Our wet-process area feeds three cleaning tools from one high-purity acid or base supply.
We need a wall-mounted valve manifold box that splits this supply, opens each tool's line on request and contains every leak.

1. Volume: 40 boxes a year.
2. Liquids: hydrofluoric acid, hydrogen peroxide or ammonia water at 6 bar and 15 to 40 °C. Metal must not touch the liquid.
3. Flow: 20 l/min to each tool, all three at once.
4. Lines from the ceiling: supply tube 25.4 mm, three tool tubes 19.05 mm, each inside a 48.3 mm containment pipe; exhaust duct 110 mm with 120 Pa of suction. From below: waste pipe 21.3 mm, polypropylene, and a leak hose with 1/2 inch NPT end.
5. House services: dry air at 4 to 5.5 bar in 6 mm tube; 24 V DC, at most 20 W, and signals on M12 connectors. A tool's line must shut when air or power fails.
6. Leaks: a warning before 50 ml has gathered, all tool lines shut before 75 ml, and room for 5 litres.
7. An emergency stop, an open door or failed exhaust must also shut all tool lines. Only a deliberate reset restarts them. Our key switch may override door and exhaust for service, for 20 minutes at most.
8. Service on the wall: each line can be shut by hand and rinsed through our hoses (3/4 inch flare at the supply, 3/8 inch flare at the tool lines), and the common line drained to waste. Wear parts come out toward the front. Changing a valve must not need a tube to be cut.
9. Staff must see valve states and leaks with the door shut. The door opens at least 100 degrees.
10. Daily operation by gloved hand, without tools, with at most 50 N.
11. At most 1,050 mm wide, 750 mm high and 320 mm deep over everything, and 35 kg dry. It hangs on four M10 anchors.

---

**What has to be survived**

Four cases size this box: a valve held shut against 6 bar, an air valve opening dry on only 4 bar of air, a leak of 50 ml that must be noticed, and all three tools drawing together. The last means 60 l/min, or 1,000 cm³/s, through the inlet valve.

**Fitting seven valves and a drain into 1,050 mm**

The supply passes a hand valve into a horizontal header with three hand isolators. Each isolator feeds an air valve. Setting all seven in one row costs three more columns at my 130 mm pitch, so a 925 mm box becomes 1,315 mm. I stack each air valve above its isolator instead. All liquid tubes then lie in one plane, and the hand valves' handles point to the door. The header ends in an elbow and a drain valve at lower right.

The joints decide the pitch. Fusing everything makes a valve change a cutting job. A flare port on both bodies of each joint takes 2 × 43 mm of port, plus 36 mm of tube for both nuts to slide back. With a 66 mm body that is a pitch of 188 mm. Over four header joints the box grows by 232 mm, to 1,157 mm. So one end of each short link is fused into a body and the other is a flare joint. Now 64 mm between bodies is enough, with 15 mm of bare shank behind a nut that needs 12 mm to come off its thread.

The controls must stay dry and away from fumes. Upright on the 615 mm cabinet, a 282 mm box brings the height to 897 mm, and on its side it doesn't fit in the 186 mm of roof beside the line ports. It goes on the right wall.

**One seat and diaphragm for all eight valves**

A ball valve traps liquid and rubs in it, so I use a plug on a diaphragm. The bodies are PFA; plug, web and rim are one piece of PTFE. The seat bore is 15 mm and the lift 4 mm: the gap round the plug is π × 15 × 4 = 188 mm², just over the bore's 177 mm². At 60 l/min the liquid runs at 5.7 m/s in the inlet seat and 6.3 m/s in the 10 × 18 mm passage beside it. Every valve is fed under its seat, so the diaphragm and, on the four header valves, the rinse valve lie on the side that is shut off.

The web is an arch of 5 mm radius. Two plies of 0.7 mm carry 0.6 MPa × 5.7 mm / 1.4 mm = 2.4 MPa. One 1.4 mm web would carry as much, but bending stiffness goes with the cube of thickness, so it would be about four times as stiff as two loose plies. The plies take about 120 N at full lift (estimated at 15 N/mm each); 480 N would be more than the air can spare.

The hand valves use a left-hand M14 × 2 spindle, so clockwise shuts, in two turns. A PEEK spindle turns in a PVDF nut piece that slides in a square guide. That piece lands on a fixed ring once the plug is pressed 0.2 mm into its seat, so a strong hand loads the ring rather than the PTFE. Their tie screws run through the body into steel bars behind it, since M4 threads in PFA would creep under their constant pull.

The handles don't travel, so they can't show a valve's state. An arm on the nut piece therefore carries a 5 mm tip out through the bonnet, just above the handle. It is flush when the valve is shut, stands out 4 mm when it is open, and is dark against the white bonnet. The tip lies 23 to 28 mm from the axis. The lobes of a 54 mm handle would reach 28 mm and hide it, so the handles are 44 mm wide and stay within 23 mm.

The tip's way also opens the diaphragm's dry side toward the front. If a diaphragm splits, acid can spray out there as well as from the vent underneath. The shut door catches it, but whoever works at the open door with the supply on must wear a face shield and acid-proof clothing. That doesn't remove the hazard: the tip's way needs a splash guard, which isn't in the model yet.

**Winning at 4 bar, closing at 6**

The air piston has a 57.3 mm bore and a 14 mm stem, which leaves 2,425 mm²: 970 N at 4 bar. Three nested springs push with 610 N shut and 700 N open. At full lift 970 − 700 − 120 (webs) − 35 (seals) leaves 115 N. A 50 mm piston gives only 724 N and would stall. On closing, 6 bar over the 29 mm crest of the web lifts with 396 N; the springs still have 179 N left after friction. The actuator is screwed together round its springs and stays closed when it comes off for a new diaphragm. A red tip stands out 4 mm when the valve is open.

**Making 50 ml detectable**

On a flat floor of 730 × 230 mm, 50 ml lies 0.3 mm deep, and no float sees that. The floor falls 1.5 degrees, 19 mm in all, to a well of 30 × 80 mm, where the same leak stands over 20 mm deep. Two floats hang there 12 mm apart in height. The door's sill lies 50 mm above the middle of the floor, so the sump holds about 8 litres. Leaks from the containment pipes run in through the roof ports. A lip inside the door leads drips back over the sill.

Room air enters by five slots at the left, leaves a splash hood over the sump and rises past the valves to the exhaust collar.

**A shutdown without software**

Two force-guided relays in series feed the three pilot valves. Each holds itself in through its own contact of the stop button. Their coil current passes both door latch sensors, an exhaust switch that closes at 50 Pa and the upper float, so any of these drops both relays. Only the end of a reset pulse pulls them in, and only if both had dropped. The lower float just warns. The override is timed at 15 minutes. The pilots are closed at rest, so lost power vents the actuators, and lost air leaves the springs in charge.

**Forty a year**

The shell is 10 mm polypropylene sheet, routed and hot-gas welded. Seats 3 mm deep locate sides, roof, floor, posts and brackets, so welding needs little fixturing. The door is clear PVC, 9.53 mm thick. Steel would need a coating that one scratch defeats.

Four valve bodies and an elbow make five PFA shapes, none needed more than 120 times a year. I cut them from solid rather than build moulds, which asks for straight bores and pockets that a cutter reaches. Most dry valve pieces are PVDF, turned or milled. Rinse stems are PCTFE, which holds a small seat better than PTFE.

I buy hinges, latches, door gasket, sump ball valve, floats, sensors, pilots, stop button, fittings, O-rings and screws.

**Order of work**

The shell is welded and its sump tested with water. The control box is bolted on, and wires and air tubes are laid on the bare walls. On the bench, links are fused to bare bodies, the valves are built and joined, and all are screwed to one panel. At 610 mm wide the panel passes the 636 × 453 mm door opening and is screwed to six posts. Waste fitting, risers and door follow, then a pressure test and a trial of every shutdown.

**Against the brief**

1. Volume: no dedicated moulds; not costed.
2. Liquids: met in materials. Only PFA, PTFE, PCTFE and perfluoro rubber touch the supplied liquid; the polypropylene waste fitting sees it only as it leaves. The 3/4 inch tube wall carries 0.6 × 8.7 / 1.6 = 3.3 MPa; the tube maker's lasting pressure rating at 40 °C must confirm it. Tightness is to be tested.
3. Flow: to be tested, chiefly the pressure loss in the inlet valve.
4. Connections: met, with 25.4 and 19.05 mm tubes, sockets for 48.3 and 21.3 mm pipe, a 110 mm spigot and 1/2 inch NPT; the waste pipe leaves square to the floor, so 1.5 degrees off vertical.
5. Services: met, with 0.5 A × 24 V = 12 W of the 20 W. Failing shut is met by calculation. Opening at 4 bar has only 115 N to spare, the thinnest margin here and before any spring tolerance, so friction, springs and webs must be tested.
6. Leaks: warning at about 40 ml and shutdown at about 60 ml, both to be tested; 8 litres held, met.
7. Stops and reset: met in the circuit. Each latch sensor, the exhaust switch and the upper float is single, so one stuck device can hide its own fault. Twice a year staff must press the stop, and lift the floats with the inlet valve shut and the key switch on, as the open door would otherwise have dropped both relays already. With the door shut and the override ended they must also free each latch alone, then close off the exhaust, and see the red tips go in each time. Whether single devices suffice is for your risk assessment to say; if not, they must be doubled.
8. Service: met, with some labour, but for one hose. The 3/4 inch rinse port ends 80 mm above the floor, so your hose needs an elbow end, which you have yet to confirm. To free a flare nose, the valves on one side are unscrewed and shifted 9 mm, or the whole panel comes out. A link is replaced with its body. Rinsing a tool's line beyond its air valve needs the key switch, since the door is open. Diaphragms are planned for renewal every two years.
9. Sight: met for the eight main valves; the air valves' red tips and the hand valves' dark ones show through the clear door. The rinse valves' knobs rise only 1.5 mm, so they need an indicator, which isn't in the model yet. Sight of leaks isn't proven: the well starts 7 mm beyond the opening's right edge, under the float brackets. Unless a trial proves 50 ml visible there, the well must move left or a warning lamp be added. Door: met, 121 degrees.
10. Hand force: to be tested. I expect 1.4 N m at a 44 mm handle, 32 N on each side, or 37 N at the ends of the drain's 38 mm bar, and 40 N at the stop button.
11. Size: met at 925 × 655 × 277 mm. Mass: 28 kg, an estimate to be weighed. Four 11 mm holes take the M10 anchors; the upper right one is reached through the 90 mm behind the control box.

design.py (build123d, millimetres) builds the pieces and their assembly, and ends with product, the parts list, where each made piece names the folder of its shop programs. Its other words: bodies: what moves as one, the first standing still; joins: how the copies of a body hold; joints: a tree, each at 0 in the pose drawn; stops: copies that meet at the end of a range; couples: gears, screws, belts and cables; springs: their two ends; order: each copy with the way it comes from, and how far; show: about six seconds of the product at work; stands: false if it is held, hung or bolted down; mounted: what a wall, door or bench holds; yearly: how many are made in a year; spec: the ratings, loads, sizes and flows of such a product; drives: what moves each axis; harnesses: wires and cables with their ends, holds and runs, cut to length. Part 1 of 5:

FILE: design.py
"""Valve manifold box for a high-purity liquid chemical: one inlet, three branches, header drain, leak sump and control box."""

import math
from collections import namedtuple

from build123d import *


CLEARANCE = {3: 3.4, 4: 4.5, 5: 5.5, 6: 6.6}  # ISO 273 holes, by the screw's thread
COUNTERSINK = 8.96  # ISO 10642 M4
FACE_CORD, FACE_GROOVE_W, FACE_GROOVE_H = 1.5, 2, 1.15  # O-rings between two faces, squeezed 23% (ISO 3601-2)

# ---------------------------------------------------------------- cabinet: x from its middle, y from its front
WIDTH, HEIGHT, DEPTH, FRONT_EDGE_R = 750, 615, 250, 3
WALL = 10
INNER_W, INNER_D = WIDTH - 2 * WALL, DEPTH - 2 * WALL
FLANGE = 35  # the back stands out at both sides for the wall bolts
WALL_BOLT_HOLE, WALL_BOLT_SPAN = 11, 500  # M10
FLOOR_Z, FLOOR_FALL = 62, 1.5  # middle of the floor, and its fall to the right in degrees
DADO, DADO_PLAY, DADO_R = 3, 0.2, 3.5  # routed seats that locate panels, posts, bosses, guides and brackets for welding
FLOOR_L, FLOOR_W = INNER_W + 2 * DADO, INNER_D + 2 * DADO  # the roof's too
Seat = namedtuple("Seat", "x y width height")  # one that runs out at an edge of its panel, or into another seat
SHELL_SEATS = [*[Seat(s * (INNER_W + WALL + DADO_PLAY) / 2, HEIGHT / 2, WALL + DADO_PLAY, HEIGHT + 2 * WALL) for s in (-1, 1)],
               Seat(0, HEIGHT - (WALL - DADO_PLAY) / 2, WIDTH, WALL + DADO_PLAY)]  # of sides and roof, in front and back
ROOF_SEAT = SHELL_SEATS[-1]._replace(x=DEPTH / 2, width=DEPTH)  # in the sides
INTAKE_Y, INTAKE_Z, INTAKE_SLOT, INTAKE_PITCH, INTAKE_SLOTS = 130, 190, (60, 8), 22, 5  # make-up air, 50 m3/h at 120 Pa
HOOD_W, HOOD_H, HOOD_T, HOOD_WALL, HOOD_R, HOOD_TOP = 130, 100, 20, 5, 12, 230  # keeps splashes from the intake
WELL_X, WELL_Y, WELL_W, WELL_L, WELL_DEPTH = 340, 86, 30, 80, 42  # a leak gathers here, at the floor's low end
WELL_SPIGOT, WELL_WALL, WELL_END, WELL_H, WELL_R = 4, 7, 22, 42, 6  # its wall in the floor, under the floor and at the valve
SUMP_WAY, SUMP_DROP = 12, 26.5  # the way out lies a little lower than the well's bottom
PIPE_HALF, PIPE_SOCKET_L = 21.34, 16  # 1/2 inch PP pipe and its fusion socket
NPT_HALF_PITCH, NPT_HALF_L = 1.814, 12  # 1/2-14 NPT at the sump valve's outlet; drawn without its taper
SUMP_VALVE_D, SUMP_INLET_L, SUMP_OUTLET_L, SUMP_NECK_L = 28, 22, 21, 19  # fused into the well on the bench, with its outlet down
SUMP_STEM, SUMP_SQUARE, SUMP_BALL, SUMP_BALL_BORE = 9, 6, 18, 9
SUMP_HUB_D, SUMP_HUB_END, SUMP_GRIP, SUMP_HANDLE_HOLE = 14, 40, (36, 9), 22  # the handle stands outside the right wall
WASTE_THREAD, WASTE_PITCH, WASTE_HOLE = 32, 1.5, 36  # the waste boss shifts 2 each way to meet its tube before its nut is tightened
WASTE_GASKET, WASTE_GASKET_FITTED, WASTE_NUT, WASTE_AF = (WASTE_THREAD, 50, 2), 1.6, (WASTE_THREAD, 46, 7), 32
WASTE_FOOT_Z, WASTE_FLANGE_Z, WASTE_THREAD_Z, WASTE_SEAL_Z, WASTE_TOP = -22, -7, 5, 26, 32  # from the floor's underside
WASTE_WAY, WASTE_LAND, WASTE_SOCKET, WASTE_SOCKET_ZS = 16, 19.5, 21, (14, 22)  # the tube can lean in the short land
WASTE_END_Z = 70  # the boss's nut slides in under the tube

BRANCH_PITCH, INLET_X, LINE_Y = 130, -239, 170  # all tubes lie in the plane y = LINE_Y
COLUMNS = [INLET_X + i * BRANCH_PITCH for i in range(4)]
BRANCHES = COLUMNS[1:]
FOOT_H = 5  # welding foot of ports and collar
PORT_FOOT, PORT_D, PORT_NECK, PORT_NECK_L, PORT_BEAD, PORT_SHOULDER_H, PORT_H = 76, 65, 58, 3, 61, 27, 37
PORT_SPIGOT, PORT_BORE = 56, 45.5  # a flare nut passes
PORT_SOCKET, PORT_SOCKET_L = 48.5, 25  # takes 1 1/2 inch containment pipe, 48.3 outside
SPIDER_D, SPIDER_T, SPIDER_NOTCH, SPIDER_NOTCHES = 48.3, 5, 14, 4  # centres a riser; the outer pipe drains through its notches
SPIDER_Z = PORT_H - PORT_SOCKET_L - SPIDER_T
EXHAUST_Y, EXHAUST_FOOT, EXHAUST_D, EXHAUST_H = 70, 120, 110, 40  # spigot for 110 mm duct
EXHAUST_GROOVE_D, EXHAUST_GROOVE = 107, (28, 31)
EXHAUST_SPIGOT, EXHAUST_BORE = 106, 100

# ---------------------------------------------------------------- door
DOOR_W, DOOR_H, DOOR_R, DOOR_Z, DOOR_GAP = 656, 473, 20, 344, 1.5
DOOR_T = 9.53  # 3/8 inch sheet
DOOR_RECESS = (DOOR_W + 2 * DOOR_GAP, DOOR_H + 2 * DOOR_GAP, DOOR_R + DOOR_GAP)
DOOR_LAP = 10
OPENING_W, OPENING_H, OPENING_R = DOOR_W - 2 * DOOR_LAP, DOOR_H - 2 * DOOR_LAP, DOOR_R - DOOR_LAP
JAMB_W, JAMB_H, JAMB_REBATE, JAMB_REBATE_W = 712, 510, 4.5, 8  # beside the gasket's rebate the jamb stops the door under suction
KERF_AT, KERF_W, KERF_DEPTH = 4, 2, 3  # from the opening's edge; holds the gasket's foot
DOOR_GASKET_W, DOOR_GASKET_H, GASKET_BACK_T, GASKET_LIP_T = 7, 7, 1, 0.8  # free; the door bends its lip down by 2 with 15 N in all, and bows 0.3
GASKET_LIP_R, GASKET_PRESS, GASKET_BARB, GASKET_FOOT_L = 12, 0.3, 0.2, 2.5  # drawn bent and so far into the door, its barbs as one plain foot
LIP_L, LIP_Z, LIP_RAIL_H, LIP_W = 610, 151, 9, 36
LIP_RAIL_D, LIP_T, LIP_SLOPE = 10, 3, 35
LIP_RAIL_SECTION = [(0, 0), (0, -LIP_RAIL_H), (LIP_RAIL_D, -LIP_RAIL_H), (LIP_RAIL_D, -LIP_RAIL_D * math.tan(math.radians(LIP_SLOPE)))]
HINGE_X, HINGE_SPAN = 328.5, 323
HINGE_ZS = [DOOR_Z + HINGE_SPAN / 2, DOOR_Z - HINGE_SPAN / 2]
HINGE_W, HINGE_END_W, HINGE_H, HINGE_T, HINGE_R, HINGE_EDGE_R, KNUCKLE_D, KNUCKLE_L = 52, 42, 47, 12, 6, 3, 16, 29
HINGE_PIN, HINGE_PLAY, HINGE_HOLE_X, HINGE_HOLE_SPAN, HINGE_HOLE_L = 6, 0.2, 17, 28, 10.5
HINGE_WASHER = (5.3, 10, 1)  # PTFE, seals the screw's hole and keeps its tip off the insert's floor
DOOR_SWING = math.floor(180 - 2 * math.degrees(math.asin((HINGE_T - KNUCKLE_D / 2) / (KNUCKLE_D / 2 + HINGE_PLAY))))  # until the leaves meet
HINGE_SCREW_ZS = [z + s * HINGE_HOLE_SPAN / 2 for z in HINGE_ZS for s in (1, -1)]
LATCH_X, LATCH_ZS, LATCH_D, LATCH_RISE = -287.5, [507, 202], 58, 3.5
LATCH_BARREL, LATCH_DEEP, LATCH_FACE, LATCH_CUP, LATCH_SHAFT, LATCH_SQUARE, LATCH_NUT_H = 50, 17, 49, 46, 12, 8, 7
LATCH_WELL, LATCH_STEP = 39, -6
LATCH_SEAL = (LATCH_BARREL + 1, FACE_CORD)  # under the flange
RING_W, RING_H, RING_BAND, RING_OFF, RING_T, TAB_W, TAB_L, TAB_T, RING_PIVOT = 30, 40, 5, 4.5, 4.5, 17, 10, 8, -17
RING_BLEND, RING_GAP = 6, 0.5
RING_PIN_D = 3
CAM_REACH, CAM_W, CAM_T, CAM_LUG, CAM_LUG_AT = 56, 20, 3, 5, 18

# ---------------------------------------------------------------- valve panel
PANEL_Y, PANEL_W, PANEL_TOP, PANEL_BOTTOM, PANEL_TAB_X, PANEL_TAB_Z = 195, 610, 442, 174, 203, 116
PANEL_SCREWS = [(x, z) for z in (412, 207) for x in (-290, -45, 290)]
PANEL_SLOT = 24
POST_D, POST_L, POST_TAP = 24, DEPTH - 2 * WALL + DADO - PANEL_Y, 20
HEADER_Z, AIR_VALVE_Z, DRAIN_X, DRAIN_Z = 255, 384, 249, 164
HEADER_WINDOW, BRANCH_WINDOW, INLET_WINDOW, WINDOW_Z, WINDOW_R = (42, 77), (49, 40), (64, 44), 320, 4

# ---------------------------------------------------------------- flare joints; z = 0 at the tip of the nose
Flare = namedtuple("Flare", "tube wall bore nose nose_l standard thread pitch thread_l neck nut nut_l crown")
FLARE_1 = Flare(25.4, 2.4, 20, 27.5, 10, "1-7/16-12 UN", 36.51, 2.117, 28, 33, 44, 28, 5)  # 1 inch heavy-wall PFA tube
FLARE_34 = Flare(19.05, 1.6, 16, 20.5, 9, "1-20 UNEF", 25.4, 1.27, 12, 23.5, 34, 24, 2)  # 3/4 inch PFA tube
FLARE_38 = Flare(9.53, 1.6, 6, 10.5, 8, "5/8-20 UN", 15.88, 1.27, 10, 13.5, 24, 22, 4)  # 3/8 inch PFA tube
NOSE_CHAMFER, HEADER_NUT_HOLE, BRANCH_NUT_HOLE = 1.5, 26, 19.5
NUT_TOP, NUT_FLUTES, FLUTE_D, FLUTE_DEPTH = 6, 12, 6, 0.8
NUT_BAND = 5  # the flutes end at a plain band round the mouth
SOCKET_L, FUSION_FIT = 6, 0.1  # a link's shank is fused into a socket in the side of a body, which is so much tighter
HEADER_TIP, BRANCH_TIP, INLET_TIP, OUTLET_TIP, BLEED_TIP, DRAIN_TIP = 76, 69, 74, 81, 101, 64  # from the valve's axis
RISER_END_Z = HEIGHT + PORT_H  # a riser lifts out through its port, nut and all, to be fused to the site's tube

# ---------------------------------------------------------------- all valves: z toward the door from the tubes' plane, y up
BASE_Z, BASE_T = LINE_Y - PANEL_Y, 6
BODY_BACK, BODY_FACE = BASE_Z + BASE_T, 29
HEAD_BORE, HEAD_SINK, BASE_TAP = 11, 2.5, 15  # of the screws that come through a base from behind
RIM_Z = 26  # dry side of the diaphragm's rim
SEAT_BORE, SEAT_D, SEAT_Z, CHAMBER_D, CHAMBER_Z, STROKE = 15, 19, 15, 46, 13, 4  # every valve is fed under its seat
PASSAGE_AT, PASSAGE_W, PASSAGE_L = 17.5, 10, 18  # from the chamber down to the outlet
UPWARD, RIGHTWARD, DOWNWARD = 0, -90, 180  # where that outlet lies
BORE_FLOOR, OUTLET_BORE_END, SEAT_BORE_END = -FLARE_34.bore / 2 - 1, PASSAGE_AT - 2, 1  # the ways end so far under, short of and past the valve's middle
DIAPHRAGM_D, RIM_T, TONGUE_D, TONGUE_W, TONGUE_H = 56, 2, 51, 2, 2
RIM_BEAD_D, RIM_SQUEEZE = 47.5, 0.2  # a bead inside the tongue is so much thicker than the rim's room: 12 MPa on the body's land
TONGUE_T, TONGUE_PLAY, TONGUE_LEAD_IN = TONGUE_W + 0.05, 0.2, 0.3  # the tongue is tight in its groove and ends short of the floor
WEB_T, WEB_R, WEB_Z, WEB_FOOT_R = 0.7, 5, 25, 1.5  # the web arches from plug to rim; with its backer, as thick again, it carries 6 bar at under 3 MPa
WEB_D, BACKER_R = SEAT_D + 2 * WEB_R, WEB_R + 2 * WEB_T  # its crest, and the dry side of the backer
BACKER_D, BACKER_RIM_Z, HUB_Z = 49.8, 27, 28  # the backer's rim is clamped with the diaphragm's, and its hub between plug and stem
BACKER_HOLE, BACKER_VENT = 6.2, 1.5  # for the stud, and for what comes through the diaphragm
COVE_SLOPE, COVE_Z, COVE_BLEND = 35, 33.6, 5  # the open web lies against this roof
LEAK_WAY_Z, LEAK_GROOVE_DEPTH = 37, 1  # from the cove to a groove all round, which finds the vent at any angle
STUD, STUD_PITCH, STUD_TIP, STUD_TAP_Z, STUD_RELIEF_D, STUD_RELIEF = 6, 1, 20.5, 19, 4.6, (HUB_Z - 1.5, HUB_Z)  # lifts the plug
STUD_SECTION = [(0, STUD_TIP), (STUD / 2 - 0.6, STUD_TIP), (STUD / 2, STUD_TIP + 0.6), (STUD / 2, STUD_RELIEF[0]),
                *[(STUD_RELIEF_D / 2, z) for z in STUD_RELIEF]]
BLEED_RING, WASTE_RING = (7.5, 1.5), (18, 2.5)  # O-rings, bore and cord
RIM_RING, RIM_RING_H = (50, 2), 1.5  # keeps pressing on the rim as the PTFE creeps; as fitted
CLAMP_SEAT_Z = RIM_Z + RIM_RING_H  # clamp ring or retainer stops on this step, which sets both squeezes
CORNER_R = 5.5  # inside corners of bodies and bonnets

# hand valves
BODY_W, SPINE_W, SPINE_TOP, SHOULDER_TOP, SHOULDER_BOTTOM, SPINE_BOTTOM = 66, 44, 31, 22, -62, -75
BODY_CHAMFER = 2
BONNET_BOTTOM, BONNET_TOP, BONNET_R, BONNET_CHAMFER = -34, 60, 3, 0.5
TIE_X, TIE_Y = 28, 17  # white screws from the door's side, tightened to 0.7 N m
TIE_BOLTS = [(x, y) for y in (TIE_Y, -TIE_Y) for x in (-TIE_X, TIE_X)]
TIE_SCREW_L, DRAIN_SCREW_L, TIE_WASHER, TIE_SPOT_FACE = 85, 70, (4.3, 9, 0.8), 12
NUT_BAR_W, NUT_BAR_T, NUT_BAR_SLOT = 9, 5, 9.4  # takes two tie screws behind the body, shut in by base and panel
CLAMP_D, CLAMP_BORE, CLAMP_TOP, CLAMP_GROOVE = 58, 18.5, 41, (35.5, 38.5)  # the clamp ring centres the bonnet and backs the open diaphragm
SEAT_BITE = 0.2  # the square guide lands on the clamp ring with the plug pressed so far: 5 MPa on the seat at 1.4 N m, 8 MPa at 5 N m
PAD_D, PAD_CHAMFER, PAD_TOP = 18, 1, CLAMP_TOP + SEAT_BITE  # round foot of the pressure piece
VENT_D = 3  # the dry side breathes, and a split diaphragm shows
HAND_BASE_W, HAND_BASE_TOP, HAND_BASE_BOTTOM = 80, 39, -78
NUT_NOTCH_W, NUT_NOTCH_DEPTH, NUT_NOTCH_R = 32, 5.5, 5  # the header nut slides back through it
HAND_FEET = [(x, y) for y in (31, -71) for x in (-28, 28)]
HAND_BOLTS = [(x, y) for y in (24, -62) for x in (-16, 16)]  # base to body
GUIDE_AF, GUIDE_R, GUIDE_TOP = 22, 5.5, 52  # square guide of the pressure piece
NUT_FLOOR, NUT_VENT_Z, NUT_THREAD_END = 33, 34.5, 36  # of the spindle's thread in the pressure piece
SPINDLE_THREAD, SPINDLE_PITCH, SPINDLE_TIP, SPINDLE_D, SPINDLE_TOP = 14, 2, 40.5, 12, 73  # left-handed, so clockwise shuts
THRUST_D, THRUST_BORE, THRUST_Z, SPINDLE_RELIEF_D, SPINDLE_RELIEF = 19, 20, 55, 11, (49.5, 52.5)
THRUST_WASHER = (12.2, THRUST_D, 1)  # PTFE; with it and PFPE grease on the thread, 1.3 N m shuts the valve against 6 bar
THRUST_FACE_Z = THRUST_Z + THRUST_WASHER[2]
HANDLE_AF, HANDLE_LOBE, HANDLE_Z, HANDLE_TOP, HANDLE_HUB, GRIP_R = 44, 18, 68, 80, 24, 3
HAND_TIP_D, HAND_TIP_WAY, HAND_TIP_Y = 5, 6.4, 25.5  # shows above the handle how far the plug is lifted; its way is wide, so that the square guide takes the torque
HANDLE_PIN_D, KNOB_PIN_D, PIN_L, HANDLE_PIN_Z = 4, 3, 24, 64  # ISO 8742, for 5 N m at a handle and 1 N m at a knob
DRAIN_BODY, DRAIN_BODY_R, DRAIN_BONNET_D, DRAIN_CROWN_D, DRAIN_STEP_Z, DRAIN_BASE = BODY_W, 17, 74, 64, 45, 76
DRAIN_KNOB_D, DRAIN_KNOB_TOP, DRAIN_KNOB_EDGE, DRAIN_BAR, DRAIN_BAR_TOP, DRAIN_BAR_TURN = 44, 76, 2, (38, 9), 88, 8
DRAIN_BOLTS = [(x, y) for y in (24, -24) for x in (-16, 16)]  # base to body
DRAIN_FEET = [(x, y) for y in (32, -32) for x in (-32, 32)]

# bleed valves
BLEED_Y, BLEED_PORT_Z = -52, 5.5
BOTTOM_BORE_END = BLEED_Y - 3  # the port leaves over the seat, so that the stem's seal lies on the waste side
BLEED_BORE, BLEED_SEAT, BLEED_SEAT_Z, BLEED_FLOOR, BLEED_STROKE, BLEED_PITCH = 10, 4, 2, -9, 1.5, 1
BLEED_WAY_FROM, BLEED_WAY_SLOPE, BLEED_WAY_L = (0, -CHAMBER_D / 2, 14), 36, 36  # slanted drilling from the main chamber to under the seat
BLEED_WAY = Vector(0, -1, 0).rotate(Axis.X, BLEED_WAY_SLOPE)
GLAND_THREAD, GLAND_PITCH, GLAND_FLOOR, GLAND_TAP_Z, GLAND_TIP, GLAND_D, GLAND_TOP = 20, 1, 15, 17, 18.5, 28, 36
GLAND_NOTCH, GLAND_NOTCHES, LOCK_AT, LOCK_TAP = 6, 8, 15, 8  # for a hook spanner; a screw's head in one keeps the knob from undoing the gland
GLAND_RELIEF_D, GLAND_RELIEF = 18.5, (BODY_FACE - 2, BODY_FACE)
BLEED_SEAL_Z, BLEED_COLLAR, BLEED_COLLAR_TOP, BLEED_THREAD_Z, BLEED_END_D, BLEED_END_Z = 11.5, 14, 19, 21, 8.7, 47
BLEED_BITE = 0.2  # the collar stops the plug so far into its seat
BLEED_COLLAR_Z = GLAND_FLOOR + BLEED_BITE
BLEED_SEAT_MOUTH, BLEED_LEAD_IN = BLEED_SEAT + 1, BLEED_BORE + 1.5
KNOB_AF, KNOB_LOBE, KNOB_Z, KNOB_TOP, KNOB_PIN_Z = 29, 10, 38, 50, 42.5
WASTE_GROOVE_D = WASTE_RING[0] + 2 * WASTE_RING[1]  # seal of the waste tube
WASTE_GROOVE = [WASTE_SEAL_Z + s * 0.7 * WASTE_RING[1] for s in (-1, 1)]

# air valves
AIR_BODY_W, AIR_BODY_H, AIR_BODY_R, AIR_BODY_TOP = 68, 82, 8, 22
EAR_AT, EAR_D = 42, 22
AIR_FEET = [(EAR_AT, EAR_AT), (-EAR_AT, -EAR_AT)]
AIR_BOLTS = [(x, y) for y in (27, -27) for x in (-24, 24)]  # base to body
COLLAR_NECK, COLLAR_THREAD, COLLAR_BORE, COLLAR_PITCH, COLLAR_Z, COLLAR_TOP = 76, 80, 64, 2, 32, 42
UNION_RELIEF_D = COLLAR_THREAD + 1
WEEP_D, WEEP_Z, WEEP_L, LEAK_WAY_AT, RETAINER_GROOVE = 2, 30, 10, 10, (29, 38.5)  # shows a split diaphragm
RETAINER_FLOOR, RETAINER_CUP, STEM_BORE = 44, 54, 14  # off the valve, the springs hold the piston on this floor
HOUSING_Z, CARTRIDGE_THREAD, CARTRIDGE_PITCH, CARTRIDGE_ZS = 42.5, 64, 1.5, (49, 54.5)  # retainer and housing are screwed together round the springs
CARTRIDGE_RING, CARTRIDGE_SEAL_Z, CARTRIDGE_BORE, CARTRIDGE_LEAD_IN, CARTRIDGE_RELIEF_D = (62, 2), 46, 65, 0.5, 64.5
CARTRIDGE_STOP_Z = 57  # the retainer is tightened against this shoulder with 10 N m, and may end at any angle
KEY_AT, KEY_D, KEY_L, KEY_Z, KEY_HOLE = 35.5, 3, 8, 38.5, 3.2  # a pin in the housing, under its air port, keys it to the body
UNION_D, UNION_TOP, UNION_FLUTES, UNION_FLUTE_D, UNION_FLUTE_DEPTH = 92, 57, 12, 12, 1.5
HOUSING_D, HOUSING_TOP, HOUSING_DISH, HOUSING_DISH_H = 70, 95, 17, 1.5
HOUSING_FLANGE, HOUSING_FLANGE_TOP, CYLINDER_BORE, CROWN_Z, ROD_GUIDE_Z, ROD_BORE = 77, 51, 57.3, 88, 82, 10
CYLINDER_MOUTH, CYLINDER_LEAD_IN, BREATHER_Z = 59, (70, 73), 86  # the piston's seal passes the air port untouched
PISTON_FLOOR, PISTON_CUP, PISTON_SKIRT_Z, PISTON_SEAL_Z, PISTON_HUB, PISTON_HUB_TOP = 54, 46, 71, 76, 16, 70
PISTON_Z, STEM_SEAL_Z, ROD_TOP, ROD_TAP = RETAINER_FLOOR + 1, 36.5, 91, 7
PISTON_RING, STEM_RING = (52, 3), (10.5, 2)  # squeezed 12% and greased with PFPE: 35 N together, 100 N to break away
PISTON_TOP, SKIRT_D, ROD_D = CROWN_Z - STROKE, CYLINDER_BORE - 0.2, ROD_BORE - 0.1
INDICATOR_D, INDICATOR_H, INDICATOR_STUD = 6, 4, 4
INDICATOR_STUD_L, INDICATOR_RELIEF_D, INDICATOR_RELIEF_L = 5.5, 3, 1.5
Coil = namedtuple("Coil", "outer wire coils")
SPRING_FREE, SPRING_FITTED = 61, CROWN_Z - PISTON_FLOOR  # together 610 N shut and 700 N open; 6 bar lifts the diaphragm with 400 N
OUTER_SPRING, MIDDLE_SPRING, INNER_SPRING = Coil(44, 4.2, 3.5), Coil(33, 3.2, 5), Coil(24, 2.2, 6)
AIR_PORT_Z, AIR_TUBE_X, AIR_LEG, AIR_TUBE = 65, 52, 18, 4
AIR_TUBE_HOLE, AIR_PORT_FACE, AIR_PORT_SINK = 10, 16, 1  # hole in the panel, spot face on the housing
G_EIGHTH, G_EIGHTH_PITCH, G_EIGHTH_L = 9.73, 0.907, 6  # G1/8
PORT_RING, AIR_COLLAR_D, AIR_COLLAR_H = (10, FACE_CORD), 15.5, 2  # the elbow's collar holds its seal and stops on the spot face
AIR_STUD_L = (HOUSING_D - CYLINDER_MOUTH) / 2 - AIR_PORT_SINK

# links and elbow: behind a nut lie 15 and 13 of bare shank, for 12 and 9 of thread to undo, and for the welder's clamp and heat shield
HEADER_LINK_L = BRANCH_PITCH - HEADER_TIP - BODY_W / 2 + SOCKET_L
BRANCH_LINK_L = AIR_VALVE_Z - HEADER_Z - BRANCH_TIP - AIR_BODY_H / 2 + SOCKET_L
ELBOW_IN = DRAIN_X - COLUMNS[-1] - BRANCH_PITCH + HEADER_TIP
ELBOW_OUT = HEADER_Z - DRAIN_Z - DRAIN_BODY / 2 - BRANCH_LINK_L + SOCKET_L
ELBOW_W, ELBOW_H, ELBOW_R = 32, 38, 10
ELBOW_BORE_END = 4  # each way ends so far past the other's axis
ELBOW_INLET, ELBOW_OUTLET = FLARE_1._replace(thread_l=14), FLARE_34._replace(thread_l=9)

# ---------------------------------------------------------------- control box
BOX_W, BOX_H, BOX_Z, BOX_FRONT, BOX_BACK = 140, 282, 445, 15, 150
BOX_X = WIDTH / 2 + BOX_W / 2
COVER_T, COVER_GAP, COVER_GASKET_T, COVER_GASKET_FITTED = 5, 2, 3, 2
COVER_SPACER = (4.3, 7, COVER_GASKET_FITTED)  # the screws clamp through these, and the gasket stays pressed by a third
BOX_WALL_Y = BOX_FRONT + COVER_T + COVER_GASKET_FITTED
BOX_WALL_D = BOX_BACK - WALL + DADO - BOX_WALL_Y
BOX_SIDE_SEATS = [Seat(s * (BOX_W - WALL + DADO_PLAY) / 2, 0, WALL + DADO_PLAY, BOX_H + 2 * WALL) for s in (-1, 1)]  # in the back
BOX_END_SEATS = [Seat(0, s * (BOX_H - WALL + DADO_PLAY) / 2, BOX_W, WALL + DADO_PLAY) for s in (-1, 1)]
BOX_CORNER_SEATS = [seat._replace(y=BOX_WALL_Y + BOX_WALL_D / 2, height=BOX_WALL_D + 2 * WALL) for seat in BOX_SIDE_SEATS]  # in top and bottom
BOX_BOTTOM = BOX_Z - BOX_H / 2
COVER_SCREW_X = 47
INSERT_D, INSERT_L, INSERT_HOLE_L = 5, 8, 12  # M4 heat-set inserts, as the cover comes off at each service
COVER_SCREWS = [(s * COVER_SCREW_X, t * (BOX_H - WALL) / 2) for t in (1, -1) for s in (-1, 1)]
BOX_BOLTS = [(y, z) for z in (556, 334) for y in (40, 90)]  # through the cabinet's wall
BOX_WASHER = (6.4, 12, 1.6)  # PTFE under the head, to keep vapour out of the box, and steel under the nut
STOP_Z, STOP_HOLE, STOP_PANEL = 505, 22.3, 3  # IEC 60947-5-1 hole; the cover is thinned behind it
STOP_THREAD, STOP_COLLAR, STOP_COLLAR_H, STOP_HEAD, STOP_HEAD_H, STOP_RISE, STOP_STEM, STOP_TRAVEL = 22, 29.5, 11, 40, 19, 39, 18, 5
STOP_NECK_L, STOP_NUT_H, STOP_DEEP, STOP_BLOCK_W, STOP_BLOCK_L = 13, 6, 47, 10, 38
GUARD_D, GUARD_W, GUARD_H, GUARD_R, GUARD_WALL, GUARD_RIM_R, GUARD_FLOOR = 74, 56, 42, 8, 5, 2, 2
GUARD_GAP, GUARD_GAP_Z, GUARD_GAP_R = 36, 12, 12
PLATE_W, PLATE_H, PLATE_T, PLATE_BOSS_D, PLATE_BOSS_L = 106, 256, 4, 14, 11
PLATE_X, PLATE_Y = BOX_X + 5, BOX_BACK - WALL - PLATE_BOSS_L - PLATE_T
PLATE_SCREWS = [(x, z) for z in (120, -120) for x in (-44, 44)]  # from the plate's middle
BLOCK_X, BLOCK_W, BLOCK_L, BLOCK_T = 15, 40, 90, 26  # pilot manifold, standing on the box's bottom
BLOCK_Z = BOX_BOTTOM + WALL
GALLERY_X, GALLERY_H, GALLERY_D, GALLERY_L, GALLERY_TAP = 9, 15, 7.5, 78, 8
OUTLET_H, OUTLET_D, OUTLET_L, OUTLET_TAP, PILOT_PORT, PILOT_TAP = 6, 4.2, 22, 6, 2.5, 8
PILOT_STATIONS, BLOCK_SCREWS = [26, 50, 74], [38, 62]  # up the manifold
PILOT_L, PILOT_W, PILOT_BODY_H, PILOT_COIL_L, PILOT_H, PILOT_SCREW_X, PILOT_FITTING_H = 36, 15, 14, 20, 42, 15, 16.7
RAIL_Z, RAIL_L, RAIL_SCREW_X = 3, 100, 44  # EN 60715 rail 35 x 7.5
TERMINAL_W, FUSE_W, END_STOP_W, TERMINAL_H, TERMINAL_ENTRY, ROW_START = 5.2, 8.2, 6, 47.7, 25, -3
FUSE_X = ROW_START + END_STOP_W + FUSE_W / 2
TERMINAL_XS = [FUSE_X + FUSE_W / 2 + (i + 0.5) * TERMINAL_W for i in range(3)]
END_STOP_XS = [ROW_START + END_STOP_W / 2, TERMINAL_XS[-1] + (TERMINAL_W + END_STOP_W) / 2]
BOARD_W, BOARD_H, BOARD_T, BOARD_Z, STANDOFF_L = 100, 72, 1.6, 78, 10
BOARD_HOLES = [(x, z) for z in (31, -31) for x in (-45, 45)]
WIRE_CLIPS, WIRE_CLIP_H, WIRE_CLIP_BORE = [(-42, -40), (-22, -69), (46, -42)], 30, 4.8  # signal, supply and pilot leads
PLATE_TAPS = {4: [*[(BLOCK_X, BLOCK_Z + s - BOX_Z) for s in BLOCK_SCREWS], (-RAIL_SCREW_X, RAIL_Z), (RAIL_SCREW_X, RAIL_Z), *WIRE_CLIPS],
              3: [(x, BOARD_Z + z) for x, z in BOARD_HOLES]}
SOCKET_Y, POWER_X, SIGNAL_X, SOCKET_THREAD, SOCKET_TAIL = 100, -17, -43, 16, 15  # M12 connectors in the bottom
AIR_WINDOW = 20  # a socket spanner goes over air inlet and silencer
AIR_GLANDS = [(PLATE_Y - OUTLET_H, BLOCK_Z + s) for s in PILOT_STATIONS]  # y and z in the cabinet's wall
CABLE_GLANDS = [(70, z) for z in (470, 494, 518, 542)]
CABLE_GLAND_THREAD, CABLE_GLAND_H, CABLE_GLAND_WINDOW = 12, 21, 28
ENTRY_PITCH = 1.5  # IEC 60423 threads of glands and connectors
DRAUGHT_TAP, DRAUGHT_D, DRAUGHT_H, DRAUGHT_NECK = (55, 415), 44, 20, 13  # y and z of the switch that proves the exhaust
REFERENCE_PORT_D, REFERENCE_PORT_L, DRAUGHT_LEAD_AT = 9, 8, 14  # on its back: a push-in port for the room's pressure, and the leads above it
REFERENCE_AT, BOX_VENT_AT = (-5, 45), (35, 40)  # in the box's bottom: that tube's way to the room, and a breather for leaked pilot air

# ---------------------------------------------------------------- sensors and line guides
BRACKET_L, BRACKET_W, BRACKET_T, BRACKET_SLOT_AT, SENSOR_THREAD = 38, 26, 6, 26, 8
FLOAT_PITCH = 52  # a float lifts out between the two brackets
FLOATS = [(WELL_Y + FLOAT_PITCH / 2, 119), (WELL_Y - FLOAT_PITCH / 2, 131)]  # y and z under the brackets: warning at 40 ml, shutdown at 60 ml
FLOAT_D, FLOAT_H, FLOAT_STEM, FLOAT_DROP, FLOAT_TRAVEL, FLOAT_THREAD_L = 22, 20, 7, 100, 8, 14
LATCH_SENSOR_Y, LATCH_SENSOR_L, LATCH_BRACKET_Y = 25.5, 40, 40  # each is set by its nuts to 2.5 behind its cam when this is home
LINE_GUIDE_W, LINE_GUIDE_H, LINE_H, LINE_PITCH, LINE_HOLE, LINE_THROAT = 30, 14, 10, 9, AIR_TUBE + 0.2, AIR_TUBE - 0.5  # the lines snap in
BACK_GUIDE_XS = [x + 2 * AIR_TUBE_X for x in reversed(BRANCHES)]
ROOF_GUIDE_XS, ROOF_GUIDE_Y = [-300, 0, 300], 222
WALL_GUIDES, LEFT_GUIDES, AIR_GUIDE = [(70, 240), (70, 385), (130, 560)], [(130, 560), (120, 360)], (190, AIR_GLANDS[1][1])  # y and z

UP = (Align.CENTER, Align.CENTER, Align.MIN)
DOWN = (Align.CENTER, Align.CENTER, Align.MAX)
CUT = Mode.SUBTRACT


# ================================================================ shared features
def half_section(*points):
    """A closed outline of radii and heights, to be revolved about z."""
    with BuildSketch(Plane.XZ) as section:
        Polygon(*points, align=None)
    return section.sketch


def pointing(origin, way):
    """A place whose z runs along way."""
    return Plane(origin=origin, z_dir=way).location


def facing(x, y, z):
    """A place whose z points out of the cabinet's front and whose y points up."""
    return Location((x, y, z), (90, 0, 0))


def sideways(x):
    """A place whose z points right, x to the rear and y up."""
    return Plane.YZ.offset(x).location


def groove_flanks(ring, z):
    return z - 2 * ring[1] / 3, z + 2 * ring[1] / 3


def ring_groove(ring, z, outside):
    """Outline points of an O-ring's groove in a shaft of diameter outside, from below."""
    root, (low, high) = ring[0] / 2, groove_flanks(ring, z)
    return [(outside / 2, low), (root, low), (root, high), (outside / 2, high)]


def face_groove(bore, z):
    """The groove of a face seal, drawn at height z."""
    with BuildSketch(Plane.XY.offset(z)) as groove:
        Circle(bore / 2 + FACE_GROOVE_W)
        Circle(bore / 2, mode=CUT)
    return groove.sketch


def flare_cone(flare):
    """Radius plus height of the nose's 45 degree sealing cone."""
    return flare.nose / 2 - NOSE_CHAMFER


def flare_shoulder(flare):
    """The same for the outside of the flared tube, on which the nut bears."""
    return flare_cone(flare) + 1.5 * flare.wall


def flare_port(flare, length):
    """Neck, thread and nose of a male flare port, not yet bored."""
    start, end = -flare.nose_l, -flare.nose_l - flare.thread_l
    with BuildPart() as port:
        revolve(half_section((0, 0), (flare_cone(flare), 0), (flare.nose / 2, -NOSE_CHAMFER), (flare.nose / 2, start),
                             (flare.thread / 2 - 1, start), (flare.thread / 2, start - 1), (flare.thread / 2, end),
                             (flare.neck / 2, end), (flare.neck / 2, -length), (0, -length)), Axis.Z)
    return port.part


def fusion_socket(flare, depth):
    """The room of a link's shank under the face z = 0, and of the way that goes on so deep."""
    with BuildPart() as socket:
        Cylinder((flare.tube - FUSION_FIT) / 2, SOCKET_L, align=DOWN)
        Cylinder(flare.bore / 2, depth, align=DOWN)
    return socket.part


def valve_chamber(outlet):
    """The room in a body: seat bore, chamber round the raised seat, rim groove, and the passage to the outlet."""
    rim, groove = RIM_Z - RIM_T, RIM_Z - RIM_T - TONGUE_H
    inner, outer = (TONGUE_D - TONGUE_W) / 2, (TONGUE_D + TONGUE_W) / 2
    with BuildPart() as room:
        revolve(half_section((0, BORE_FLOOR), (SEAT_BORE / 2, BORE_FLOOR), (SEAT_BORE / 2, SEAT_Z), (SEAT_D / 2, SEAT_Z),
                             (SEAT_D / 2, CHAMBER_Z), (CHAMBER_D / 2, CHAMBER_Z), (CHAMBER_D / 2, rim), (inner, rim), (inner, groove),
                             (outer, groove), (outer, rim), (DIAPHRAGM_D / 2, rim), (DIAPHRAGM_D / 2, CLAMP_SEAT_Z), (0, CLAMP_SEAT_Z)), Axis.Z)
        with BuildSketch(Plane.XY.offset(CHAMBER_Z)):
            with Locations(Rot(0, 0, outlet) * Pos(0, PASSAGE_AT)):
                SlotOverall(PASSAGE_L, PASSAGE_W)
        extrude(amount=BORE_FLOOR - CHAMBER_Z)
    return room.part


def hand_valve_chamber(outlet):
    with BuildPart() as room:
        add(valve_chamber(outlet))
        with Locations((0, 0, CLAMP_SEAT_Z)):
            Cylinder(CLAMP_D / 2, BODY_FACE - CLAMP_SEAT_Z, align=UP)
    return room.part


def web_arch(r, hub_z, rim_z):
    """The section of all that lies between the web's feet and an arch of radius r, which is blended into a hub and a rim of those heights."""
    with BuildSketch() as arch:
        with Locations((0, WEB_Z)):
            Rectangle(WEB_D / 2, hub_z - WEB_Z, align=Align.MIN)
            Rectangle(BACKER_D / 2, rim_z - WEB_Z, align=Align.MIN)
        with Locations((WEB_D / 2, WEB_Z)):
            Circle(r, arc_size=180, align=None)
        fillet([v for v in arch.vertices() if v.Y > WEB_Z + 0.5 and abs(v.X - WEB_D / 2) < r], WEB_FOOT_R)
    return arch.sketch


def web_cove():
    """The room of the web in the piece that clamps its rim: it lies on the backer's outer flank, and goes on as a cone to a flat roof."""
    leaves = Vector(WEB_D / 2, WEB_Z) + Vector(0, BACKER_R).rotate(Axis.Z, -COVE_SLOPE)
    roof = leaves.X - (COVE_Z - leaves.Y) / math.tan(math.radians(COVE_SLOPE))
    with BuildPart() as cove:
        with BuildSketch(Plane.XZ) as section:
            Polygon((0, WEB_Z), (leaves.X, WEB_Z), (leaves.X, leaves.Y), (roof, COVE_Z), (0, COVE_Z), align=None)
            fillet(section.vertices().group_by(Axis.Y)[-1].sort_by(Axis.X)[-1], COVE_BLEND)
            add(web_arch(BACKER_R, HUB_Z, BACKER_RIM_Z))
        revolve(axis=Axis.Z)
    return cove.part


def body_outline(z, shoulder_bottom, spine_bottom, rounded=False):
    """The cross-shaped outline of a header valve's body or bonnet, at height z."""
    with BuildSketch(Plane.XY.offset(z)) as outline:
        with Locations((0, SHOULDER_TOP)):
            Rectangle(BODY_W, SHOULDER_TOP - shoulder_bottom, align=(Align.CENTER, Align.MAX))
        with Locations((0, SPINE_TOP)):
            Rectangle(SPINE_W, SPINE_TOP - spine_bottom, align=(Align.CENTER, Align.MAX))
        fillet([v for v in outline.vertices() if abs(v.X) < BODY_W / 2 and min(spine_bottom, shoulder_bottom) < v.Y < SPINE_TOP], CORNER_R)
        corners = [v for v in outline.vertices() if (abs(v.X), v.Y) in {(BODY_W / 2, SHOULDER_TOP), (BODY_W / 2, shoulder_bottom),
                                                                        (SPINE_W / 2, SPINE_TOP), (SPINE_W / 2, spine_bottom)}]
        if rounded:
            fillet(corners, BONNET_R)
        else:
            chamfer(corners, BODY_CHAMFER)
    return outline.sketch


# ================================================================ cabinet
def sloping_dado(z):
    """The floor's seat in the front or the back, drawn at height z; it ends behind the sides."""
    with BuildSketch(Plane.XY.offset(z)) as dado:
        with Locations(Location((0, FLOOR_Z + DADO_PLAY / 2), -FLOOR_FALL)):
            RectangleRounded(FLOOR_L + 2 * DADO_R, WALL + DADO_PLAY, DADO_R)
    return dado.sketch


def side_dado(z, floor_x):
    """The floor's seat right across a side, drawn at height z; the floor rests on its lower flank at floor_x."""
    with BuildSketch(Plane.XY.offset(z)) as dado:
        with Locations((DEPTH / 2, FLOOR_Z + DADO_PLAY - floor_x * math.tan(math.radians(FLOOR_FALL)))):
            Rectangle(DEPTH, WALL + 2 * DADO_PLAY)
    return dado.sketch


def panel_seats(z, *seats):
    """The rebates and dados that take the edges of other panels, drawn at height z."""
    with BuildSketch(Plane.XY.offset(z)) as outline:
        for seat in seats:
            with Locations((seat.x, seat.y)):
                Rectangle(seat.width, seat.height)
    return outline.sketch


def guide_seats(z, places, turn):
    with BuildSketch(Plane.XY.offset(z)) as seats:
        with Locations(*places):
            RectangleRounded(LINE_GUIDE_W + 2 * DADO_R, WALL + DADO_PLAY, DADO_R, rotation=turn)
    return seats.sketch


def side_wall(z, floor_x, guides, brackets, turn):
    """A side with the seats of floor, roof, line guides and sensor brackets, sunk from height z upward."""
    with BuildPart() as side:
        with Locations((WALL - DADO, 0)):
            Box(FLOOR_W, HEIGHT, WALL, align=Align.MIN)
        for seats in (side_dado(z, floor_x), panel_seats(z, ROOF_SEAT), guide_seats(z, guides, 0)):
            extrude(seats, amount=DADO, mode=CUT)
        with BuildSketch(Plane.XY.offset(z)):
            with Locations(*brackets):
                SlotCenterToCenter(BRACKET_W, BRACKET_T + DADO_PLAY, rotation=turn)
        extrude(amount=DADO, mode=CUT)
    return side.part


def make_back():
    with BuildPart() as back:
        with Locations((0, HEIGHT / 2)):
            Box(WIDTH + 2 * FLANGE, HEIGHT, WALL, align=UP)
            with GridLocations(WIDTH + FLANGE, WALL_BOLT_SPAN, 2, 2):
                Hole(WALL_BOLT_HOLE / 2)
        for seats in (sloping_dado(WALL), panel_seats(WALL, *SHELL_SEATS), guide_seats(WALL, [(x, AIR_VALVE_Z) for x in BACK_GUIDE_XS], 90)):
            extrude(seats, amount=-DADO, mode=CUT)
        with Locations(*[(x, z, WALL) for x, z in PANEL_SCREWS]):
            Hole((POST_D + DADO_PLAY) / 2, DADO)
    return back.part


def make_front():
    with BuildPart() as front:
        with BuildSketch():
            Rectangle(WIDTH, HEIGHT, align=(Align.CENTER, Align.MIN))
            with Locations((0, DOOR_Z)):
                RectangleRounded(*DOOR_RECESS, mode=CUT)
        extrude(amount=WALL)
        fillet(front.faces().sort_by(Axis.Z)[-1].outer_wire().edges(), FRONT_EDGE_R)
        for seats in (sloping_dado(0), panel_seats(0, *SHELL_SEATS)):
            extrude(seats, amount=DADO, mode=CUT)
        with Locations(*[(HINGE_X + HINGE_HOLE_X, z) for z in HINGE_SCREW_ZS]):
            Hole(CLEARANCE[5] / 2)
    return front.part


def door_opening(grown):
    """The opening in the jamb, so much larger all round."""
    with BuildSketch() as opening:
        RectangleRounded(OPENING_W + 2 * grown, OPENING_H + 2 * grown, OPENING_R + grown)
    return opening.sketch


def make_jamb():
    with BuildPart() as jamb:
        with BuildSketch():
            RectangleRounded(JAMB_W, JAMB_H, OPENING_R)
            add(door_opening(0), mode=CUT)
        extrude(amount=WALL)
        with BuildSketch(Plane.XY.offset(WALL)):  # the gasket's rebate and kerf
            add(door_opening(JAMB_REBATE_W))
        extrude(amount=-JAMB_REBATE, mode=CUT)
        with BuildSketch(Plane.XY.offset(WALL - JAMB_REBATE)):
            add(door_opening(KERF_AT + KERF_W / 2))
            add(door_opening(KERF_AT - KERF_W / 2), mode=CUT)
        extrude(amount=-KERF_DEPTH, mode=CUT)
        with Locations(*[(HINGE_X + HINGE_HOLE_X, z - DOOR_Z) for z in HINGE_SCREW_ZS]):
            Hole(CLEARANCE[5] / 2)
    return jamb.part


def make_left_side():
    with BuildPart() as side:
        add(side_wall(WALL - DADO, -INNER_W / 2, LEFT_GUIDES, [(LATCH_BRACKET_Y + BRACKET_T / 2, z) for z in LATCH_ZS], 90))
        with BuildSketch(Plane.XY.offset(WALL)) as hood_seat:
            with Locations((INTAKE_Y, HOOD_TOP)):
                Rectangle(HOOD_W + DADO_PLAY, HOOD_H + DADO_R, align=(Align.CENTER, Align.MAX))
            fillet(hood_seat.vertices().group_by(Axis.Y)[-1], HOOD_R)
            fillet(hood_seat.vertices().group_by(Axis.Y)[0], DADO_R)
        extrude(amount=-DADO, mode=CUT)
        with BuildSketch():
            with Locations((INTAKE_Y, INTAKE_Z)), GridLocations(INTAKE_PITCH, 0, INTAKE_SLOTS, 1):
                SlotOverall(*INTAKE_SLOT, rotation=90)
        extrude(amount=WALL, mode=CUT)
    return side.part


def hood_room():
    """The air's way under the hood; it runs out at the lower edge."""
    with BuildSketch() as room:
        with Locations((0, -HOOD_WALL)):
            RectangleRounded(HOOD_W - 2 * HOOD_WALL, HOOD_H + HOOD_WALL, HOOD_R - HOOD_WALL, align=(Align.CENTER, Align.MAX))
    return room.sketch


def make_intake_hood():
    with BuildPart() as hood:
        with BuildSketch() as outline:
            Rectangle(HOOD_W, HOOD_H, align=(Align.CENTER, Align.MAX))
            fillet(outline.vertices().group_by(Axis.Y)[-1], HOOD_R)
        extrude(amount=HOOD_T)
        extrude(hood_room(), amount=HOOD_T - HOOD_WALL, mode=CUT)
    return hood.part


def make_right_side():
    with BuildPart() as side:
        add(side_wall(0, FLOOR_L / 2, WALL_GUIDES, [(y, z + BRACKET_T / 2) for y, z in FLOATS], 0))
        extrude(guide_seats(0, [AIR_GUIDE], 90), amount=DADO, mode=CUT)
        with Locations(*BOX_BOLTS):
            Hole(CLEARANCE[6] / 2)
        with Locations(*AIR_GLANDS, *CABLE_GLANDS):
            Hole(CABLE_GLAND_THREAD / 2)
        with Locations(DRAUGHT_TAP):
            Hole(G_EIGHTH / 2)
        with Locations((SUMP_VALVE.position.Y, SUMP_VALVE.position.Z)):
            Hole(SUMP_HANDLE_HOLE / 2)
    return side.part


def make_roof():
    with BuildPart() as roof:
        with Locations((0, DEPTH / 2)):
            Box(FLOOR_L, FLOOR_W, WALL, align=UP)
        extrude(guide_seats(0, [(x, ROOF_GUIDE_Y) for x in ROOF_GUIDE_XS], 90), amount=DADO, mode=CUT)
        with Locations(*[(x, LINE_Y) for x in COLUMNS]):
            Hole(PORT_SPIGOT / 2)
        with Locations((0, EXHAUST_Y)):
            Hole(EXHAUST_SPIGOT / 2)
    return roof.part


def well_outline(z, wall):
    """The well seen from above, so much larger all round, drawn at height z."""
    with BuildSketch(Plane.XY.offset(z)) as outline:
        SlotOverall(WELL_L + 2 * wall, WELL_W + 2 * wall, rotation=90)
    return outline.sketch


def make_floor():
    with BuildPart() as floor:
        Box(FLOOR_L, FLOOR_W, WALL)
        extrude(Pos(WELL_X, WELL_Y - DEPTH / 2) * well_outline(0, WELL_SPIGOT + DADO_PLAY / 2), amount=WALL, both=True, mode=CUT)
        with Locations(WASTE_AT):
            Hole(WASTE_HOLE / 2)
    return floor.part


def make_line_port():
    spigot = PORT_SPIGOT / 2 - 0.1
    with BuildPart() as port:
        revolve(half_section((PORT_BORE / 2, -WALL), (spigot, -WALL), (spigot, 0), (PORT_FOOT / 2, 0), (PORT_FOOT / 2, FOOT_H - 2),
                             (PORT_FOOT / 2 - 2, FOOT_H), (PORT_D / 2, FOOT_H), (PORT_D / 2, PORT_SHOULDER_H - 1.5),
                             (PORT_D / 2 - 1.5, PORT_SHOULDER_H), (PORT_NECK / 2, PORT_SHOULDER_H), (PORT_NECK / 2, PORT_SHOULDER_H + PORT_NECK_L),
                             (PORT_BEAD / 2, PORT_SHOULDER_H + PORT_NECK_L), (PORT_BEAD / 2, PORT_H), (PORT_SOCKET / 2, PORT_H),
                             (PORT_SOCKET / 2, SPIDER_Z), (PORT_BORE / 2, SPIDER_Z)), Axis.Z)
        chamfer(port.edges().group_by(Axis.Z)[-1], 1)
    return port.part


def tube_spider(hole):
    with BuildPart() as spider:
        Cylinder(SPIDER_D / 2, SPIDER_T, align=UP)
        Hole(hole / 2)
        with PolarLocations(SPIDER_D / 2, SPIDER_NOTCHES):
            Hole(SPIDER_NOTCH / 2)
    return spider.part


def make_inlet_spider():
    return tube_spider(HEADER_NUT_HOLE)


def make_outlet_spider():
    return tube_spider(BRANCH_NUT_HOLE)


def make_exhaust_collar():
    spigot, r, root, (low, high) = EXHAUST_SPIGOT / 2 - 0.1, EXHAUST_D / 2, EXHAUST_GROOVE_D / 2, EXHAUST_GROOVE
    with BuildPart() as collar:
        revolve(half_section((EXHAUST_BORE / 2, -WALL), (spigot, -WALL), (spigot, 0), (EXHAUST_FOOT / 2, 0), (EXHAUST_FOOT / 2, FOOT_H - 2),
                             (EXHAUST_FOOT / 2 - 2, FOOT_H), (r, FOOT_H), (r, low), (root, low),
                             (root, high), (r, high), (r, EXHAUST_H), (EXHAUST_BORE / 2, EXHAUST_H)), Axis.Z)
        chamfer(collar.edges().group_by(Axis.Z)[-1], 1)
    return collar.part


def make_panel_post():
    with BuildPart() as post:
        Cylinder(POST_D / 2, POST_L, align=DOWN)
        Hole(6 / 2, POST_TAP)
        chamfer(post.edges().group_by(Axis.Z)[-1].sort_by(SortBy.RADIUS)[-1], 0.5)
    return post.part

def make_sump_well():
    with BuildPart() as well:
        with BuildSketch():
            with Locations((0, (WELL_END - WELL_WALL) / 2)):
                RectangleRounded(WELL_W + 2 * WELL_WALL, WELL_L + WELL_WALL + WELL_END, WELL_R)
        extrude(amount=-WELL_H)
        extrude(well_outline(0, WELL_SPIGOT), amount=WALL)
        extrude(well_outline(WALL, 0), amount=-WELL_DEPTH, mode=CUT)
        with Locations(pointing((0, WELL_L / 2 + WELL_END, -SUMP_DROP), (0, 1, 0))):
            CounterBoreHole(SUMP_WAY / 2, (PIPE_HALF - FUSION_FIT) / 2, PIPE_SOCKET_L, WELL_END + 3)
    return well.part


def make_waste_boss():
    """A bulkhead fitting that is pushed up over the waste tube, and clamped to the floor where that puts it."""
    r, flange, land, groove, socket = WASTE_THREAD / 2, WASTE_GASKET[1] / 2, WASTE_LAND / 2, WASTE_GROOVE_D / 2, WASTE_SOCKET / 2
    (low, high), (step, neck) = WASTE_GROOVE, WASTE_SOCKET_ZS
    with BuildPart() as boss:
        revolve(half_section((0, WASTE_FLANGE_Z), (flange, WASTE_FLANGE_Z), (flange, -WASTE_GASKET_FITTED), (r, -WASTE_GASKET_FITTED),
                             (r, WASTE_TOP), (land, WASTE_TOP), (land, high), (groove, high), (groove, low), (land, low), (land, neck),
                             (socket, neck), (socket, step), (0, step)), Axis.Z)
        chamfer(boss.edges().group_by(Axis.Z)[-1], 1)
        add(hexagon(WASTE_AF, WASTE_FOOT_Z, WASTE_FLANGE_Z))
        with Locations(pointing((0, 0, WASTE_FOOT_Z), (0, 0, -1))):  # the site's waste line
            CounterBoreHole(WASTE_WAY / 2, (PIPE_HALF - FUSION_FIT) / 2, PIPE_SOCKET_L)
    return boss.part


def make_sensor_bracket():
    with BuildPart() as bracket:
        with BuildSketch() as outline:
            with Locations((BRACKET_SLOT_AT + DADO, 0)):
                Rectangle(BRACKET_L + DADO, BRACKET_W, align=(Align.MAX, Align.CENTER))
            fillet(outline.vertices().group_by(Axis.X)[0], 3)
            with Locations((0, BRACKET_W / 2)):
                SlotCenterToCenter(BRACKET_W, SENSOR_THREAD + 0.4, rotation=90, mode=CUT)
        extrude(amount=BRACKET_T)
    return bracket.part


def guide_outline():
    with BuildSketch(Plane.YZ) as outline:
        with Locations((0, -DADO)):
            Rectangle(LINE_GUIDE_W, LINE_GUIDE_H + DADO, align=(Align.CENTER, Align.MIN))
        fillet(outline.vertices().group_by(Axis.Y)[-1], 3)
    return outline.sketch


def make_line_guide():
    with BuildPart() as guide:
        extrude(guide_outline(), amount=WALL / 2, both=True)
        with Locations(*[pointing((0, i * LINE_PITCH, LINE_H), (1, 0, 0)) for i in (-1, 0, 1)]):
            Hole(LINE_HOLE / 2)
        with Locations((0, 0, LINE_H)), GridLocations(0, LINE_PITCH, 1, 3):
            Box(WALL, LINE_THROAT, LINE_GUIDE_H - LINE_H, align=UP, mode=CUT)
    return guide.part


# ================================================================ door
def make_door():
    with BuildPart() as door:
        with BuildSketch():
            RectangleRounded(DOOR_W, DOOR_H, DOOR_R)
        extrude(amount=DOOR_T)
        with Locations(*[(LATCH_X, z - DOOR_Z) for z in LATCH_ZS]):
            Hole(LATCH_BARREL / 2 + 0.25)
        with Locations(*[(HINGE_X - HINGE_HOLE_X, z - DOOR_Z) for z in HINGE_SCREW_ZS]):
            Hole(CLEARANCE[5] / 2)
    return door.part


def make_lip_rail():
    """A bar on the door's inside, x away from it; its sloping top carries the drip lip."""
    with BuildPart() as rail:
        extrude(half_section(*LIP_RAIL_SECTION), amount=LIP_L / 2, both=True)
    return rail.part


def make_drip_lip():
    with BuildPart() as lip:
        with BuildSketch() as outline:
            Rectangle(LIP_W, LIP_L, align=(Align.MIN, Align.CENTER))
            fillet(outline.vertices().group_by(Axis.X)[-1], 6)
        extrude(amount=LIP_T)
    return lip.part
